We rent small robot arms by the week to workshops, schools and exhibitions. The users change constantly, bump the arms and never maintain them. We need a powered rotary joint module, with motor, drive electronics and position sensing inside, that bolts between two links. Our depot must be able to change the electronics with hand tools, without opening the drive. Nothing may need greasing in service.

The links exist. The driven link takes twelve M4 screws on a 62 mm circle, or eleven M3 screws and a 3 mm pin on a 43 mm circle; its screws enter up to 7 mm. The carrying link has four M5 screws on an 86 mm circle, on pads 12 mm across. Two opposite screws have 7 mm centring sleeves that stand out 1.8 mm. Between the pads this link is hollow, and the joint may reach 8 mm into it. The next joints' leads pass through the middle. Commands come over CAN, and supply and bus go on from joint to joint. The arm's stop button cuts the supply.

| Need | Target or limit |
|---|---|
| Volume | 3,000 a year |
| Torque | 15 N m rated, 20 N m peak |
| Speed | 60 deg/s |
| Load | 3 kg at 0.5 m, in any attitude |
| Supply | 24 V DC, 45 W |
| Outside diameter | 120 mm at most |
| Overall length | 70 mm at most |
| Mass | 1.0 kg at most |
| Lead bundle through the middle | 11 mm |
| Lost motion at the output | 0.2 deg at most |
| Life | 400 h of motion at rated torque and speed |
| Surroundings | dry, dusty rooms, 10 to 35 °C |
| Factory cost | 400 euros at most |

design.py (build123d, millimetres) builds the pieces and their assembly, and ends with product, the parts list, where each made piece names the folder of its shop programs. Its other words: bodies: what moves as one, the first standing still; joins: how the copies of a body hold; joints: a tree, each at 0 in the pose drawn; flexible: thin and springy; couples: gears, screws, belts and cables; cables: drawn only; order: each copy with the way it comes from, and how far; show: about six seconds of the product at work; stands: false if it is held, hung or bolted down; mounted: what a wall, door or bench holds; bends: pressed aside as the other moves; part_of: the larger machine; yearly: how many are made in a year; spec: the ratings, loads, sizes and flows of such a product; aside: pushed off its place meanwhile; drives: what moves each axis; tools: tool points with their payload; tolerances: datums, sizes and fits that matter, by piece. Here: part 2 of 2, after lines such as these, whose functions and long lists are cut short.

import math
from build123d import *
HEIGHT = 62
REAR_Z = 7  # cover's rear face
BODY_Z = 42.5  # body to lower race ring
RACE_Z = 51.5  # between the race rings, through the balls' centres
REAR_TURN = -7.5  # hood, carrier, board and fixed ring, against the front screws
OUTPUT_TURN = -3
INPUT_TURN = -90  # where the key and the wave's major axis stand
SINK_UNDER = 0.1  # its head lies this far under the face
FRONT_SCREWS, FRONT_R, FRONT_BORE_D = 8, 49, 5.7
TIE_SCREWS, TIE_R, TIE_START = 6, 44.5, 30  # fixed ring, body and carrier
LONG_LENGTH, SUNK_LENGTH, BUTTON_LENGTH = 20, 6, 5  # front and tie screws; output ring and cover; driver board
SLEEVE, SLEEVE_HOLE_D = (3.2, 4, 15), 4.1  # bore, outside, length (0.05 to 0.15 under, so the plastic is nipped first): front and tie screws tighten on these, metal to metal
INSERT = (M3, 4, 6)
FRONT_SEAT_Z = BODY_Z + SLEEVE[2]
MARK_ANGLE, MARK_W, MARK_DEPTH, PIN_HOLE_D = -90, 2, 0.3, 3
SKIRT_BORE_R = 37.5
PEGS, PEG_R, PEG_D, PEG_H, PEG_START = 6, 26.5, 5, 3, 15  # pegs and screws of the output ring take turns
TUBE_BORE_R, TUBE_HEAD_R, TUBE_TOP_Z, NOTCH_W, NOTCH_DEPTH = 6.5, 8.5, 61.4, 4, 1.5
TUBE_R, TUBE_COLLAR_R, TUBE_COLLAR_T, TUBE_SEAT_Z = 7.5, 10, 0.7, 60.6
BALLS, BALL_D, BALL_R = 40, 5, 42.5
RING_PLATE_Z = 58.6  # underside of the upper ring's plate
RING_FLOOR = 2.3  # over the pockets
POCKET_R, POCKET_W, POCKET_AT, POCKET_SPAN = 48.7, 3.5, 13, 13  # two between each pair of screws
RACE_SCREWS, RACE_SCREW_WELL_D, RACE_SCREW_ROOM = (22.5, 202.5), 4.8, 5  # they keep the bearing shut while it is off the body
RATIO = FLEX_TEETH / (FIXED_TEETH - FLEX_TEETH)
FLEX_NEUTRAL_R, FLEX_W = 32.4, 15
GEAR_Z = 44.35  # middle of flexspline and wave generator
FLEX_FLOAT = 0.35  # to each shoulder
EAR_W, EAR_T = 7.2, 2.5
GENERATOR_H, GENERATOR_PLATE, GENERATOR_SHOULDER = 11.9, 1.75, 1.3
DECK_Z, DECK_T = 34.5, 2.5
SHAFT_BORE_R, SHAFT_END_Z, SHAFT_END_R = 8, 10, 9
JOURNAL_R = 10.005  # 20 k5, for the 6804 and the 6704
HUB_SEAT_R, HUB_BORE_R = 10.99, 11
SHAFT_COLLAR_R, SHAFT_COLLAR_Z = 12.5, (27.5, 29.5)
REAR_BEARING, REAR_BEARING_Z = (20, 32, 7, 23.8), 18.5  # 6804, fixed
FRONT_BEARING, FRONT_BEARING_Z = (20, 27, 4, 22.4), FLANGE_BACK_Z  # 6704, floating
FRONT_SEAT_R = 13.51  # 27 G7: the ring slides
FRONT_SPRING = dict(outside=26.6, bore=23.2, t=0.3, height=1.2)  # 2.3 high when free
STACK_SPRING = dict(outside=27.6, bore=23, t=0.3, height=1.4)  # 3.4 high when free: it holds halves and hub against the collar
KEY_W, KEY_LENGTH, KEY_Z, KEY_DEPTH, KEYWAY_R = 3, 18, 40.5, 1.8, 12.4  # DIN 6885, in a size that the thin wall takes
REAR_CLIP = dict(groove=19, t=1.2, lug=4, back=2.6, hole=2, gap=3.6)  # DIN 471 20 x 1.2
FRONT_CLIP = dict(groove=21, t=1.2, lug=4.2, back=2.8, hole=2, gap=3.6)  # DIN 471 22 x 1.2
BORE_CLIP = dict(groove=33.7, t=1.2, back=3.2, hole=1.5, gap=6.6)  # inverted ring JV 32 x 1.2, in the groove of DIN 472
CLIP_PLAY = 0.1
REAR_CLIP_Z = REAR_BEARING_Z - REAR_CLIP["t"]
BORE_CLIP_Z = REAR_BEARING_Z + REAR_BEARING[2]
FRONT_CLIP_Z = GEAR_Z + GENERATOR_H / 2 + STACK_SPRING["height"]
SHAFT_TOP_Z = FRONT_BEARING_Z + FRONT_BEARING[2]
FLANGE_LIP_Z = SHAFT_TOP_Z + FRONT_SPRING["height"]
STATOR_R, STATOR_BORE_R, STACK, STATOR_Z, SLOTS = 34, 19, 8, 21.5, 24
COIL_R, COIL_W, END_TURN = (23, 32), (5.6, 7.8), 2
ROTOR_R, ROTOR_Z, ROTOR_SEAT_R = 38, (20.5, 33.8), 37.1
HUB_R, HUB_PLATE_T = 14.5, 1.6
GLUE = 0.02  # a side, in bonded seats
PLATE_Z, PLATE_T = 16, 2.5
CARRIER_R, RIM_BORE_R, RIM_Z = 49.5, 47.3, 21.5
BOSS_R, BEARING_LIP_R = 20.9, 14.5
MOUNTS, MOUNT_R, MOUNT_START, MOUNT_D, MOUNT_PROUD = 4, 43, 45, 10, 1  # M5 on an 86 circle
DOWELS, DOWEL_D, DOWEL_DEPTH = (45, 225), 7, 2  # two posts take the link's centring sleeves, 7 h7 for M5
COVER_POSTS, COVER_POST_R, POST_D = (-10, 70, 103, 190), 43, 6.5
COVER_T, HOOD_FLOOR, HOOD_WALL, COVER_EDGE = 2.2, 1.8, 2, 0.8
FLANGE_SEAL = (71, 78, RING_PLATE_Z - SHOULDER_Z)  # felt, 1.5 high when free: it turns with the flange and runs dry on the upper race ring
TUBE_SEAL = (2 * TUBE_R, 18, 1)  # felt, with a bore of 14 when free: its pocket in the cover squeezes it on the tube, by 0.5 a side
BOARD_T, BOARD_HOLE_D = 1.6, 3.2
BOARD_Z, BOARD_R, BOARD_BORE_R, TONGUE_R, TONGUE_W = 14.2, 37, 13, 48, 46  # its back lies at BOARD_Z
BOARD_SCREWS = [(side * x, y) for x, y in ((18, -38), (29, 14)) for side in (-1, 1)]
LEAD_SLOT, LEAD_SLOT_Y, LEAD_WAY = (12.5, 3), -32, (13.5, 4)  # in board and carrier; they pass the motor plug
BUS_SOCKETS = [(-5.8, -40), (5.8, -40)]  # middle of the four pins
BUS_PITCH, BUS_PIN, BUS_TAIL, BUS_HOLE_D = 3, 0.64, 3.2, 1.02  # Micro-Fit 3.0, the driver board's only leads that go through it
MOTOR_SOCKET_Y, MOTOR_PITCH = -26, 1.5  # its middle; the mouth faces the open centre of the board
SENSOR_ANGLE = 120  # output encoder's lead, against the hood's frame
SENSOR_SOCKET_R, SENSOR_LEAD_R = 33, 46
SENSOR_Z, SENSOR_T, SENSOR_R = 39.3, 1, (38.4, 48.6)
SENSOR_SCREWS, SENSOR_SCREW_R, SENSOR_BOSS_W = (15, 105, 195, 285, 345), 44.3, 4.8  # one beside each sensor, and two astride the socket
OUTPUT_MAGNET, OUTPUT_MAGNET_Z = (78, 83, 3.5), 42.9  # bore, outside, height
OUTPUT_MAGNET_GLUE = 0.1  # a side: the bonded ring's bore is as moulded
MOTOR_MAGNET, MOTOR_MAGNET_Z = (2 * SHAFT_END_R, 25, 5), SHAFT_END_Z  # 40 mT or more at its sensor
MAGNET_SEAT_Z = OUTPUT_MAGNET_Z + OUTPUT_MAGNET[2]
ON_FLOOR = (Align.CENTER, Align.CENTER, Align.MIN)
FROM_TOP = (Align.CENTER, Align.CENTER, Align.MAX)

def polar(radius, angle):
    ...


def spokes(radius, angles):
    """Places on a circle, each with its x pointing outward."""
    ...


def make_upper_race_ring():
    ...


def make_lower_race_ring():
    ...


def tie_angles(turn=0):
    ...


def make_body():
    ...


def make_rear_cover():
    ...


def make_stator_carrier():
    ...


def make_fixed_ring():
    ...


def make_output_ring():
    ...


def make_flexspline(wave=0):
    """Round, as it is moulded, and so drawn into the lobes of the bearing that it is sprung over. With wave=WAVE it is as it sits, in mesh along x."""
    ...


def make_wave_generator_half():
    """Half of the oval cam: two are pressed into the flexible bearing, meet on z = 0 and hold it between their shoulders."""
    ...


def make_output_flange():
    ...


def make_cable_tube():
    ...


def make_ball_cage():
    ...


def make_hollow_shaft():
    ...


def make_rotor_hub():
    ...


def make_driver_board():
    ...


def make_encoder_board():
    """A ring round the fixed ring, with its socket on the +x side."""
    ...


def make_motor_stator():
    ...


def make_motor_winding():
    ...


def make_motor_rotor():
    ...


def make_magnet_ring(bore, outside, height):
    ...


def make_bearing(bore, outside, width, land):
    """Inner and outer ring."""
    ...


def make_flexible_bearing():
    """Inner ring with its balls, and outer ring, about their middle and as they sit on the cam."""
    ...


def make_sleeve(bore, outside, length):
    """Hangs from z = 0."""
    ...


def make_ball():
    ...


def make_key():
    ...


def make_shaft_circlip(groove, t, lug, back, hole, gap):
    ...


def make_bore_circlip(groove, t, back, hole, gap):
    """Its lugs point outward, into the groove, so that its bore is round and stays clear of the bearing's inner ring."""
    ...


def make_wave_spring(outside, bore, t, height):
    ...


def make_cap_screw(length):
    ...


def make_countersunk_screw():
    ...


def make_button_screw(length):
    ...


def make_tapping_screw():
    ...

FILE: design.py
def make_bus_socket():
    """Micro-Fit 3.0 upright header, 2 x 2, about the middle of its pins; the latch is at +y."""
    with BuildPart() as socket:
        with Locations((0, -0.3, 0)):
            Box(7.2, 7.4, 9.9, align=ON_FLOOR)
        with Locations((0, 2.4, 0)):
            Box(9.6, 2, 2.5, align=ON_FLOOR)
        with Locations((0, 4.1, 7.5)):
            Box(1.4, 1.4, 1.6, align=ON_FLOOR)
        with GridLocations(BUS_PITCH, BUS_PITCH, 2, 2):
            with Locations((0, 0, 9.9)):
                Box(2.6, 2.6, 7, align=FROM_TOP, mode=Mode.SUBTRACT)
            with Locations((0, 0, -BUS_TAIL)):
                Box(BUS_PIN, BUS_PIN, BUS_TAIL + 8.4, align=ON_FLOOR)
    return socket.part


def make_plug(width, height, length):
    """Crimp housing with a key along its back; it goes in along +z."""
    with BuildPart() as plug:
        Box(width, height, length, align=FROM_TOP)
        chamfer(plug.faces().sort_by(Axis.Z)[-1].edges(), 0.3)
        with Locations((width / 4, height / 2, -0.5)):
            Box(1, 0.6, length - 0.5, align=FROM_TOP)
    return plug.part


def make_socket(width, height, length, depth, plug):
    """Keyed shroud that grips that plug: its mouth lies on z = 0, and it reaches along +z."""
    with BuildPart() as socket:
        Box(width, height, length, align=ON_FLOOR)
        Box(plug[0] - 0.04, plug[1], depth, align=ON_FLOOR, mode=Mode.SUBTRACT)
        with Locations((plug[0] / 4, plug[1] / 2, 0)):
            Box(1.1, height - plug[1], depth, align=ON_FLOOR, mode=Mode.SUBTRACT)
    return socket.part


MOTOR_PLUG, MOTOR_SOCKET = (9.4, 1.4, 6.8), (11.2, 2, 6.1, 4.3)  # Pico-Lock, 5 pins, lying, on the surface
DRIVER_PLUG, DRIVER_SOCKET = (9, 1.9, 5), (10, 2.9, 4.3, 3)  # JST SH, 8 pins, lying, on the surface
ENCODER_PLUG, ENCODER_SOCKET = (10.5, 2.2, 4), (11.7, 3.2, 4.2, 2.8)  # PicoBlade, 8 pins, upright
MOTOR_MOUTH_Y = MOTOR_SOCKET_Y + 3.3
DRIVER_MOUTH_R = SENSOR_SOCKET_R + 2.6

# ---- Frames
REAR, OUTPUT, INPUT = Rot(0, 0, REAR_TURN), Rot(0, 0, OUTPUT_TURN), Rot(0, 0, INPUT_TURN)
FLIP = Rot(180, 0, 0)
SENSOR = REAR * Rot(0, 0, SENSOR_ANGLE)
PARTS_Z = BOARD_Z - BOARD_T  # the driver board's parts face the cover
MOTOR_MOUTH = REAR * Location(Plane((0, MOTOR_MOUTH_Y, PARTS_Z - MOTOR_SOCKET[1] / 2), x_dir=(-1, 0, 0), z_dir=(0, -1, 0)))
DRIVER_MOUTH = SENSOR * Location(Plane((DRIVER_MOUTH_R, 0, PARTS_Z - DRIVER_SOCKET[1] / 2), x_dir=(0, 1, 0), z_dir=(-1, 0, 0)))
ENCODER_MOUTH = SENSOR * Location((SENSOR_LEAD_R, 0, SENSOR_Z - ENCODER_SOCKET[2]), (0, 0, 90))
BALL_ANGLES = [360 / BALLS * k for k in range(BALLS)]

if __name__ == "__main__":
    rear_inner, rear_outer = make_bearing(*REAR_BEARING)
    front_inner, front_outer = make_bearing(*FRONT_BEARING)
    flexible_inner, flexible_outer = make_flexible_bearing()
    generator_half, ball, bus_socket = make_wave_generator_half(), make_ball(), make_bus_socket()
    front_screw, tie_screw, sleeve, insert = make_cap_screw(LONG_LENGTH), make_button_screw(LONG_LENGTH), make_sleeve(*SLEEVE), make_sleeve(*INSERT)
    sunk_screw, button_screw, tapping_screw = make_countersunk_screw(), make_button_screw(BUTTON_LENGTH), make_tapping_screw()
    assembly = Compound(children=[
        Location() * make_body(),  # Body-1
        *[Pos(0, 0, BODY_Z) * place * insert for place in PolarLocations(FRONT_R, FRONT_SCREWS)],  # Insert
        Location() * make_lower_race_ring(),  # Lower race ring-1
        Location() * make_upper_race_ring(),  # Upper race ring-1
        *[Pos(0, 0, RACE_Z - RING_FLOOR) * place * FLIP * tapping_screw for place in spokes(POCKET_R, RACE_SCREWS)],  # Race screw
        *[Pos(0, 0, FRONT_SEAT_Z) * place * sleeve for place in PolarLocations(FRONT_R, FRONT_SCREWS)],  # Front sleeve
        *[Pos(0, 0, FRONT_SEAT_Z) * place * front_screw for place in PolarLocations(FRONT_R, FRONT_SCREWS)],  # Front screw, thread lock
        REAR * make_rear_cover(),  # Rear cover-1
        REAR * Pos(0, 0, REAR_Z + COVER_T) * make_sleeve(*TUBE_SEAL),  # Tube seal-1
        *[REAR * Pos(0, 0, REAR_Z + SINK_UNDER) * place * FLIP * sunk_screw for place in spokes(COVER_POST_R, COVER_POSTS)],  # Cover screw, thread lock
        REAR * make_stator_carrier(),  # Stator carrier-1
        REAR * make_fixed_ring(),  # Fixed ring-1
        *[REAR * Pos(0, 0, DECK_Z + EAR_T) * place * sleeve for place in spokes(TIE_R, tie_angles())],  # Tie sleeve
        *[REAR * Pos(0, 0, DECK_Z + EAR_T) * place * tie_screw for place in spokes(TIE_R, tie_angles())],  # Tie screw, thread lock
        REAR * Pos(0, 0, STATOR_Z) * make_motor_stator(),  # Motor stator-1
        REAR * Pos(0, 0, STATOR_Z) * make_motor_winding(),  # Motor winding-1
        Pos(0, 0, REAR_BEARING_Z) * rear_outer,  # Rear bearing outer ring-1
        Pos(0, 0, BORE_CLIP_Z) * make_bore_circlip(**BORE_CLIP),  # Bore circlip-1
        REAR * Pos(0, 0, BOARD_Z) * Rot(0, 180, 0) * make_driver_board(),  # Driver board-1
        *[REAR * Pos(x, y, PARTS_Z) * FLIP * button_screw for x, y in BOARD_SCREWS],  # Board screw, thread lock
        *[REAR * Pos(x, y, PARTS_Z) * Rot(0, 180, 0) * bus_socket for x, y in BUS_SOCKETS],  # Bus socket
        MOTOR_MOUTH * make_socket(*MOTOR_SOCKET, MOTOR_PLUG),  # Motor socket-1
        MOTOR_MOUTH * Pos(0, 0, MOTOR_SOCKET[3]) * make_plug(*MOTOR_PLUG),  # Motor plug-1
        DRIVER_MOUTH * make_socket(*DRIVER_SOCKET, DRIVER_PLUG),  # Signal socket-1
        DRIVER_MOUTH * Pos(0, 0, DRIVER_SOCKET[3]) * make_plug(*DRIVER_PLUG),  # Signal plug-1
        SENSOR * Pos(0, 0, SENSOR_Z) * make_encoder_board(),  # Encoder board-1
        *[SENSOR * Pos(0, 0, SENSOR_Z + SENSOR_T) * place * tapping_screw for place in spokes(SENSOR_SCREW_R, SENSOR_SCREWS)],  # Encoder screw
        ENCODER_MOUTH * make_socket(*ENCODER_SOCKET, ENCODER_PLUG),  # Encoder socket-1
        ENCODER_MOUTH * Pos(0, 0, ENCODER_SOCKET[3]) * make_plug(*ENCODER_PLUG),  # Encoder plug-1
        INPUT * make_hollow_shaft(),  # Hollow shaft-1
        Pos(0, 0, REAR_BEARING_Z) * rear_inner,  # Rear bearing inner ring-1
        Pos(0, 0, REAR_CLIP_Z) * make_shaft_circlip(**REAR_CLIP),  # Rear circlip-1
        Pos(0, 0, MOTOR_MAGNET_Z) * make_magnet_ring(*MOTOR_MAGNET),  # Motor encoder magnet-1
        INPUT * Pos(HUB_BORE_R - KEY_DEPTH, 0, KEY_Z) * Rot(0, 90, 0) * make_key(),  # Parallel key-1
        INPUT * make_rotor_hub(),  # Rotor hub-1
        INPUT * make_motor_rotor(),  # Motor rotor-1
        *[INPUT * Pos(0, 0, GEAR_Z) * side * generator_half for side in (FLIP, Location())],  # Wave generator half
        INPUT * Pos(0, 0, GEAR_Z) * flexible_inner,  # Flexible bearing inner ring-1
        INPUT * Pos(0, 0, GEAR_Z) * flexible_outer,  # Flexible bearing outer ring-1
        Pos(0, 0, GEAR_Z + GENERATOR_H / 2) * Rot(0, 0, 90) * make_wave_spring(**STACK_SPRING),  # Stack spring-1
        Pos(0, 0, FRONT_CLIP_Z) * make_shaft_circlip(**FRONT_CLIP),  # Front circlip-1
        Pos(0, 0, FRONT_BEARING_Z) * front_inner,  # Front bearing inner ring-1
        INPUT * Pos(0, 0, GEAR_Z) * make_flexspline(),  # Flexspline-1
        OUTPUT * make_output_flange(),  # Output flange-1
        Pos(0, 0, RING_PLATE_Z) * make_sleeve(*FLANGE_SEAL),  # Flange seal-1
        OUTPUT * Rot(0, 0, MARK_ANGLE) * make_cable_tube(),  # Cable tube-1
        OUTPUT * make_output_ring(),  # Output ring-1
        *[OUTPUT * Pos(0, 0, GEAR_Z + FLEX_W / 2 + FLEX_FLOAT + SINK_UNDER) * place * FLIP * sunk_screw for place in PolarLocations(PEG_R, PEGS, -PEG_START)],  # Ring screw, thread lock
        Pos(0, 0, OUTPUT_MAGNET_Z) * make_magnet_ring(*OUTPUT_MAGNET),  # Output encoder magnet-1
        Pos(0, 0, FRONT_BEARING_Z) * front_outer,  # Front bearing outer ring-1
        Pos(0, 0, SHAFT_TOP_Z) * make_wave_spring(**FRONT_SPRING),  # Wave spring-1
        Location() * make_ball_cage(),  # Ball cage-1
        *[Pos(0, 0, RACE_Z) * place * ball for place in spokes(BALL_R, BALL_ANGLES)],  # Ball
    ])


def copies(name, count):
    return [f"{name}-{k + 1}" for k in range(count)]


def point(place, x=0, y=0, z=0):
    return [round(v, 3) for v in (place * Pos(x, y, z)).position]


def way(place, x=0, y=0, z=0):
    return [round(b - a, 3) for a, b in zip(point(place), point(place, x, y, z))]


def put(names, side=(0, 0, 1), travel=60):
    return {"put": [names] if isinstance(names, str) else names, "from": list(side), "travel": travel}


def motor_lead(pin, d, finish):
    """Down through both slots, and in a loop over the socket into the plug: 40 mm, enough to hold the board off and plug in from the open side."""
    x, bend, plug_z = pin * MOTOR_PITCH, 3.7, PARTS_Z - MOTOR_SOCKET[1] / 2
    plug_end = MOTOR_MOUTH_Y - MOTOR_SOCKET[3] + MOTOR_PLUG[2]
    ahead, back = way(REAR, y=1), way(REAR, y=-1)
    places = [(LEAD_SLOT_Y, STATOR_Z - END_TURN - 0.2, DOWN), (LEAD_SLOT_Y, plug_z - bend, DOWN), (LEAD_SLOT_Y + bend, plug_z - 2 * bend, ahead),
              (plug_end, plug_z - 2 * bend, ahead), (plug_end + bend, plug_z - bend, UP), (plug_end, plug_z, back)]
    return {"d": d, "finish": finish, "through": [["housing", point(REAR, x, y, z), heading] for y, z, heading in places]}


def fit(radius, z, size, **more):
    return {"at": [0, radius, z], "size": size, **more}


def face_at(radius, z, place):
    return {"at": [0, radius, z], "place": place}


UP, DOWN = [0, 0, 1], [0, 0, -1]
MOTOR = "frameless external-rotor brushless motor 68 x 8, 24 V, 0.6 N m at 2 A, peak 0.9 N m, with thermistor"
FLEXIBLE_BEARING = "flexible ball bearing for wave generators, 48 x 63 x 9.7, greased"
FRONT_BALL_BEARING = "ball bearing 6704 ZZ C3, 20 x 27 x 4"
LIMITER = {"bought": "compression limiter for M3, 4 x 3.2 x 15, stainless steel", "material": "stainless steel", "finish": "stainless steel", "grams": 0.54}
CAGE_TURNS = (1 - BALL_D * math.cos(math.radians(45)) / (2 * BALL_R)) / 2  # for one of the output

product = {
    "name": "Robot joint actuator module 105 with polymer strain wave gear 50:1",
    "yearly": 3000,
    "pieces": {  # the toothed rings and the race rings are of the bearing grade of PBT-GF30, with 15 % PTFE
        "Body": {"folder": "body", "material": "PA6-GF30", "finish": "#262626 plastic"},
        "Rear cover": {"folder": "rear_cover", "material": "PA6-GF30", "finish": "#262626 plastic"},
        "Upper race ring": {"folder": "upper_race_ring", "material": "PBT-GF30", "finish": "#f5961e plastic"},
        "Lower race ring": {"folder": "lower_race_ring", "material": "PBT-GF30", "finish": "#f5961e plastic"},
        "Output flange": {"folder": "output_flange", "material": "aluminium 6061-T6", "finish": "#454a49 anodised"},
        "Output ring": {"folder": "output_ring", "material": "PBT-GF30", "finish": "black plastic"},
        "Fixed ring": {"folder": "fixed_ring", "material": "PBT-GF30", "finish": "#4a4a4a plastic"},
        "Flexspline": {"folder": "flexspline", "material": "acetal (POM)", "finish": "#e8dc9a plastic", "flexible": True},
        "Wave generator half": {"folder": "wave_generator_half", "material": "PBT-GF30", "finish": "#d8d8d0 plastic"},
        "Cable tube": {"folder": "cable_tube", "material": "aluminium 6061-T6", "finish": "aluminium"},
        "Ball cage": {"folder": "ball_cage", "material": "acetal (POM)", "finish": "white plastic"},
        "Hollow shaft": {"folder": "hollow_shaft", "material": "stainless steel 303", "finish": "stainless steel"},
        "Rotor hub": {"folder": "rotor_hub", "material": "aluminium 6061-T6", "finish": "aluminium"},
        "Stator carrier": {"folder": "stator_carrier", "material": "aluminium A380", "finish": "aluminium"},
        "Driver board": {"folder": "driver_board", "material": "FR4", "finish": "green"},
        "Encoder board": {"folder": "encoder_board", "material": "FR4", "finish": "green"},
        "Motor stator": {"bought": MOTOR, "material": "laminated silicon steel", "finish": "steel", "grams": 92},
        "Motor winding": {"bought": MOTOR, "material": "copper", "finish": "copper", "grams": 72},
        "Motor rotor": {"bought": MOTOR, "material": "steel ring with neodymium magnets", "finish": "nickel", "grams": 57},
        "Motor encoder magnet": {"bought": "ring magnet 25 x 18 x 5, magnetised across, neodymium", "material": "neodymium", "finish": "nickel", "grams": 8.8},
        "Output encoder magnet": {"bought": "encoder ring magnet 83 x 78 x 3.5, magnetised across, bonded neodymium", "material": "bonded neodymium", "finish": "dark grey paint", "grams": 13},
        "Rear bearing inner ring": {"bought": "BEARING 6804"},
        "Rear bearing outer ring": {"bought": "BEARING 6804"},
        "Front bearing inner ring": {"bought": FRONT_BALL_BEARING, "material": "bearing steel", "finish": "bright steel", "grams": 2.2},
        "Front bearing outer ring": {"bought": FRONT_BALL_BEARING, "material": "bearing steel", "finish": "bright steel", "grams": 3.7},
        "Flexible bearing inner ring": {"bought": FLEXIBLE_BEARING, "material": "bearing steel", "finish": "bright steel", "grams": 30},
        "Flexible bearing outer ring": {"bought": FLEXIBLE_BEARING, "material": "bearing steel", "finish": "bright steel", "grams": 22},
        "Ball": {"bought": "polymer bearing ball 5, polyamide-imide, sorted to 0.01", "material": "PAI plastic", "finish": "#a8862e plastic", "grams": 0.093},
        "Parallel key": {"bought": "parallel key DIN6885 A 3 x 3 x 18, steel C45", "material": "steel C45", "finish": "bright steel", "grams": 1.22},
        "Rear circlip": {"bought": "shaft circlip DIN 471 20 x 1.2, groove 19 x 1.3", "material": "spring steel", "finish": "blackened spring steel", "grams": 1.3},
        "Front circlip": {"bought": "shaft circlip DIN 471 22 x 1.2, groove 21 x 1.3", "material": "spring steel", "finish": "blackened spring steel", "grams": 1.54},
        "Bore circlip": {"bought": "inverted bore circlip JV 32 x 1.2, groove 33.7 x 1.3", "material": "spring steel", "finish": "blackened spring steel", "grams": 2.28},
        "Wave spring": {"bought": "wave spring washer for bearing 6704, 26.6 x 23.2 x 0.3, 25 N", "material": "spring steel", "finish": "bright steel", "grams": 0.31, "flexible": True},
        "Stack spring": {"bought": "wave spring washer for bearing 6001, 27.6 x 23 x 0.3, 40 N", "material": "spring steel", "finish": "bright steel", "grams": 0.43, "flexible": True},
        "Insert": {"bought": f"INSERT M3x{INSERT[2]}"},
        "Flange seal": {"bought": "felt ring 78 x 71 x 1.5, polyester, one side adhesive", "material": "polyester felt", "finish": "#d8d8d0 plastic", "grams": 0.3, "flexible": True},
        "Tube seal": {"bought": "felt ring 18 x 14 x 1, polyester, one side adhesive", "material": "polyester felt", "finish": "#d8d8d0 plastic", "grams": 0.02, "flexible": True},
        "Front sleeve": LIMITER,
        "Tie sleeve": LIMITER,
        "Front screw, thread lock": {"bought": f"ISO4762 M3x{LONG_LENGTH}", "finish": "stainless steel"},
        "Tie screw, thread lock": {"bought": f"ISO7380 M3x{LONG_LENGTH}", "finish": "stainless steel"},
        "Race screw": {"bought": "TAPPING 2.2x6.5", "finish": "stainless steel"},
        "Ring screw, thread lock": {"bought": f"ISO10642 M3x{SUNK_LENGTH}"},
        "Cover screw, thread lock": {"bought": f"ISO10642 M3x{SUNK_LENGTH}"},
        "Board screw, thread lock": {"bought": f"ISO7380 M3x{BUTTON_LENGTH}"},
        "Encoder screw": {"bought": "TAPPING 2.2x6.5", "finish": "stainless steel"},
        "Bus socket": {"bought": "Micro-Fit 3.0 socket 43045-0412, 4 pins, 8 A, for 24 V supply and CAN", "material": "LCP, brass", "finish": "black plastic", "grams": 0.8},
        "Motor socket": {"bought": "Pico-Lock socket 504050-0591, 5 pins, 3 A", "material": "PA9T, copper alloy", "finish": "black plastic", "grams": 0.2},
        "Motor plug": {"bought": "Pico-Lock plug 504051-0501, 5 pins, 3 A", "material": "PA66, copper alloy", "finish": "black plastic", "grams": 0.15},
        "Signal socket": {"bought": "JST SH socket SM08B-SRSS-TB, 8 pins", "material": "PA6, brass", "finish": "white plastic", "grams": 0.18},
        "Signal plug": {"bought": "JST SH plug SHR-08V, 8 pins", "material": "PA6, bronze", "finish": "white plastic", "grams": 0.12},
        "Encoder socket": {"bought": "PicoBlade socket 53047-0810, 8 pins", "material": "PA6, brass", "finish": "white plastic", "grams": 0.25},
        "Encoder plug": {"bought": "PicoBlade plug 51021-0800, 8 pins", "material": "PA6, bronze", "finish": "white plastic", "grams": 0.12},
    },
    "bodies": {
        "housing": ["Body-1"],
        "output": ["Output flange-1", "Cable tube-1", "Output ring-1", *copies("Ring screw, thread lock", PEGS), "Output encoder magnet-1", "Front bearing outer ring-1", "Wave spring-1", "Flexspline-1", "Flange seal-1"],
        "rotor": ["Hollow shaft-1", "Rear bearing inner ring-1", "Front bearing inner ring-1", "Rear circlip-1", "Front circlip-1", "Motor encoder magnet-1", "Parallel key-1",
                  "Rotor hub-1", "Motor rotor-1", *copies("Wave generator half", 2), "Flexible bearing inner ring-1", "Flexible bearing outer ring-1", "Stack spring-1"],
        "cage": ["Ball cage-1", *copies("Ball", BALLS)],
    },
    "joins": [
        ["Motor stator-1", "Stator carrier-1", "glue"],
        ["Motor rotor-1", "Rotor hub-1", "glue"],
        ["Motor encoder magnet-1", "Hollow shaft-1", "glue"],
        ["Output encoder magnet-1", "Output flange-1", "glue"],
        ["Cable tube-1", "Output flange-1", "glue"],
        ["Flange seal-1", "Output flange-1", "glue"],
        ["Tube seal-1", "Rear cover-1", "glue"],
        ["Rear bearing inner ring-1", "Hollow shaft-1", "press"],
        ["Front bearing inner ring-1", "Hollow shaft-1", "press"],
        ["Rear circlip-1", "Hollow shaft-1", "snap"],
        ["Front circlip-1", "Hollow shaft-1", "snap"],
        ["Bore circlip-1", "Stator carrier-1", "snap"],
        *[[half, "Flexible bearing inner ring-1", "press"] for half in copies("Wave generator half", 2)],
        *[[insert, "Body-1", "press"] for insert in copies("Insert", FRONT_SCREWS)],  # knurled, and pressed in hot
        *[[socket, "Driver board-1", "solder"] for socket in (*copies("Bus socket", 2), "Motor socket-1", "Signal socket-1")],
        ["Encoder socket-1", "Encoder board-1", "solder"],
        *[[f"{name} plug-1", f"{name} socket-1", "press"] for name in ("Motor", "Signal", "Encoder")],  # held by their contacts and friction locks, and pulled by hand
    ],
    "joints": [
        {"name": "output", "type": "hinge", "on": "housing", "moves": "output", "at": [0, 0, RACE_Z], "axis": UP},
        {"name": "rotor", "type": "hinge", "on": "housing", "moves": "rotor", "at": [0, 0, REAR_BEARING_Z + REAR_BEARING[2] / 2], "axis": UP},
        {"name": "cage", "type": "hinge", "on": "housing", "moves": "cage", "at": [0, 0, RACE_Z], "axis": UP},
    ],
    "couples": [{"follows": "rotor", "drive": "output", "ratio": -RATIO, "between": ["Flexible bearing outer ring-1", "Flexspline-1"]}],
    # The oval travels with the cam, while the flexspline's teeth and the steel of the bearing's outer ring go with the output.
    "bends": [["Flexspline-1", "Flexible bearing outer ring-1"], ["Flexspline-1", "Fixed ring-1"]],
    "drives": [{"joint": "output", "by": ["Motor stator-1", "Motor rotor-1"], "rated": 15, "peak": 20, "speed": 60}],
    "tools": [{"on": "Output flange-1", "at": [0, 0, HEIGHT], "payload_kg": 3}],
    # Rails: 24 V from the arm's supply comes in at one bus socket and goes on at the other (5 A through, 1.9 A at most for this joint, fuse 4 A); the lead to the next joint runs through the cable tube.
    # 12 V, 0.1 A from the step-down converter feeds the gate drivers; 3.3 V, 70 mA from the regulator feeds controller, CAN, amplifiers and encoders.
    # Motor: six-MOSFET bridge, up to 2 A steady and 2.7 A at peak (both rms), by three 0.22 mm2 wires to the motor plug. Thermistor: two wires to the same plug, then an analogue input.
    # The gear passes 75 % at a friction of 0.15: 15 N m takes 0.43 N m of the motor and leaves 15 W of heat in the module; 20 N m takes 0.57.
    # Output encoder: four Hall voltages by the eight-core lead. Opposite sensors are read against each other, so tilt, shift and common drift cancel; they give the output's own angle.
    # The motor encoder on the driver board commutates and refines that angle. A thermistor at the fixed ring, on the same lead, cuts the current back from 55 deg C, since the flexspline runs warmer than it.
    "cables": [
        *[motor_lead(pin, 1.1, finish) for pin, finish in ((0, "red plastic"), (-1, "yellow plastic"), (-2, "blue plastic"))],
        *[motor_lead(pin, 0.9, "white plastic") for pin in (1, 2)],
        {"d": 1.9, "finish": "grey plastic", "through": [
            ["housing", point(ENCODER_MOUTH, z=ENCODER_SOCKET[3] - ENCODER_PLUG[2]), DOWN], ["housing", point(SENSOR, SENSOR_LEAD_R, 0, PLATE_Z + PLATE_T), DOWN],
            ["housing", point(DRIVER_MOUTH, z=DRIVER_SOCKET[3] - DRIVER_PLUG[2]), way(SENSOR, x=-1)]]},
    ],
    "order": [
        {"put": ["Stator carrier-1"]},
        put(["Rear bearing outer ring-1", "Rear bearing inner ring-1"]),
        put("Bore circlip-1"),
        put(["Motor stator-1", "Motor winding-1"]),
        put("Hollow shaft-1"),
        put("Rear circlip-1", DOWN),
        put("Motor encoder magnet-1", DOWN),
        {"put": ["Parallel key-1"], "path": [way(INPUT, x=KEY_W), [0, 0, 40]]},
        {"group": "rotor bell", "steps": [{"put": ["Rotor hub-1"]}, put("Motor rotor-1", DOWN)]},
        put("@rotor bell"),
        {"group": "body", "steps": [{"put": ["Body-1"]}, put(copies("Insert", FRONT_SCREWS))]},
        put("@body"),
        put("Fixed ring-1"),
        put(copies("Tie sleeve", TIE_SCREWS)),
        put(copies("Tie screw, thread lock", TIE_SCREWS)),
        {"group": "encoder", "steps": [{"put": ["Encoder board-1"]}, put("Encoder socket-1", DOWN), put("Encoder plug-1", DOWN)]},
        put("@encoder"),
        put(copies("Encoder screw", len(SENSOR_SCREWS))),
        {"group": "wave generator", "steps": [
            {"put": ["Wave generator half-1"]}, put(["Flexible bearing inner ring-1", "Flexible bearing outer ring-1"]), put("Wave generator half-2"), put("Flexspline-1")]},
        put("@wave generator"),
        put("Stack spring-1"),
        put("Front circlip-1"),
        put(["Front bearing inner ring-1", "Front bearing outer ring-1"]),
        put("Wave spring-1"),
        {"group": "output", "steps": [  # built face down: with the upper ring 3 below its place, the balls drop into the trough between it and the flange, and lie there
            {"put": ["Output flange-1"]}, put("Cable tube-1", DOWN), put("Output ring-1", DOWN), put(copies("Ring screw, thread lock", PEGS), DOWN), put("Output encoder magnet-1", DOWN),
            put("Flange seal-1"), put("Ball cage-1"), put("Upper race ring-1"),
            *[{**put(name, way(Rot(0, 0, angle), x=1), 15), "aside": {"Upper race ring-1": [0, 0, 3]}} for name, angle in zip(copies("Ball", BALLS), BALL_ANGLES)],
            put("Lower race ring-1", DOWN), put(copies("Race screw", len(RACE_SCREWS)), DOWN)]},
        put("@output"),
        put(copies("Front sleeve", FRONT_SCREWS)),
        put(copies("Front screw, thread lock", FRONT_SCREWS)),
        {"group": "driver", "steps": [{"put": ["Driver board-1"]}, put([*copies("Bus socket", 2), "Motor socket-1", "Signal socket-1"], DOWN)]},
        put("@driver", DOWN),
        put(copies("Board screw, thread lock", len(BOARD_SCREWS)), DOWN),
        {"put": ["Motor plug-1"], "path": [way(MOTOR_MOUTH, z=-MOTOR_SOCKET[3] - 0.5), [0, 0, -30]]},
        {"put": ["Signal plug-1"], "path": [way(DRIVER_MOUTH, z=-DRIVER_SOCKET[3] - 0.5), [0, 0, -30]]},
        {"group": "cover", "steps": [{"put": ["Rear cover-1"]}, put("Tube seal-1")]},
        put("@cover", DOWN),
        put(copies("Cover screw, thread lock", len(COVER_POSTS)), DOWN),
    ],
    "show": [{"move": {"output": angle, "cage": round(angle * CAGE_TURNS)}, "seconds": 3, "steady": True} for angle in (180, 0)],
    "tolerances": {  # each band is taken on the size as drawn
        "Hollow shaft": {"general": "ISO 2768-mK", "features": [
            fit(JOURNAL_R, REAR_BEARING_Z + REAR_BEARING[2] / 2, "js5", ra=0.4), fit(JOURNAL_R, FRONT_BEARING_Z + FRONT_BEARING[2] / 2, "js5", ra=0.4),
            fit(HUB_SEAT_R, KEY_Z, "h7", position=0.03), fit(SHAFT_END_R - GLUE, MOTOR_MAGNET_Z + MOTOR_MAGNET[2] / 2, "h9"),
            face_at(HUB_SEAT_R - 0.4, BORE_CLIP_Z, 0.04), face_at(JOURNAL_R - 0.25, REAR_CLIP_Z - CLIP_PLAY, 0.04),
            face_at(SHAFT_COLLAR_R - 0.5, SHAFT_COLLAR_Z[1], 0.1), face_at(HUB_SEAT_R - 0.25, FRONT_CLIP_Z + FRONT_CLIP["t"], 0.1), face_at(HUB_SEAT_R - 0.6, FRONT_BEARING_Z, 0.1)]},
        "Rotor hub": {"general": "ISO 2768-mK", "features": [
            fit(HUB_BORE_R, ROTOR_Z[1], "H8"), fit(ROTOR_SEAT_R - GLUE, ROTOR_Z[1] - HUB_PLATE_T / 2, "h8", position=0.05), face_at(HUB_R - 1, GEAR_Z - GENERATOR_H / 2, 0.05)]},
        "Wave generator half": {"features": [fit(HUB_BORE_R, GENERATOR_H / 4, "H8")]},
        "Stator carrier": {"general": "ISO 2768-mK", "features": [
            fit(REAR_BEARING[1] / 2, REAR_BEARING_Z + REAR_BEARING[2] / 2, "H7", ra=1.6), fit(STATOR_BORE_R - GLUE, STATOR_Z + STACK / 2, "h8", position=0.06),
            fit(CARRIER_R, PLATE_Z + PLATE_T, "js8", position=0.03), face_at(BEARING_LIP_R + 0.7, REAR_BEARING_Z, 0.04),
            face_at(REAR_BEARING[1] / 2 + 0.4, BORE_CLIP_Z + BORE_CLIP["t"] + CLIP_PLAY, 0.04),
            *[{"at": [*polar(MOUNT_R, angle), REAR_Z - MOUNT_PROUD + DOWEL_DEPTH / 2], "size": "H8", "position": 0.04} for angle in DOWELS]]},
        "Output flange": {"general": "ISO 2768-mK", "features": [
            fit(FRONT_SEAT_R, FRONT_BEARING_Z + FRONT_BEARING[2] / 2, "JS7", ra=1.6), fit(SKIRT_BORE_R, RACE_Z, "JS8"), fit(TUBE_HEAD_R + GLUE, TUBE_SEAT_Z - 0.3, "H9"),
            fit(OUTPUT_MAGNET[0] / 2 - OUTPUT_MAGNET_GLUE, MAGNET_SEAT_Z - 0.7, "h9"), face_at(FRONT_SEAT_R - 1, FLANGE_LIP_Z, 0.1)]},
        "Lower race ring": {"datums": [[0, POCKET_R + POCKET_W / 2 + 0.8, BODY_Z]], "features": [face_at(POCKET_R + POCKET_W / 2 + 0.8, RACE_Z, 0.04)]},
        "Upper race ring": {"datums": [[0, POCKET_R + POCKET_W / 2 + 1.4, RACE_Z]], "features": [face_at(FRONT_R - FRONT_BORE_D / 2 + 0.4, FRONT_SEAT_Z, 0.04)]},
        "Cable tube": {"general": "ISO 2768-mK", "features": [fit(TUBE_HEAD_R, TUBE_SEAT_Z, "h9"), fit(TUBE_R, GEAR_Z, "h11")]},
    },
    "stands": False,
    "mounted": ["Stator carrier-1"],
    "part_of": "collaborative robot arm",
    "spec": {"size": [105, 105, 62], "grams": 900, "volts": 24, "watts": 45, "loads": [{"joint": "output", "newton_metres": 20}],
             "mates": [["Output flange-1", "PCD 62"], ["Output flange-1", "PCD 43"], ["Stator carrier-1", "PCD 86"]]},
}
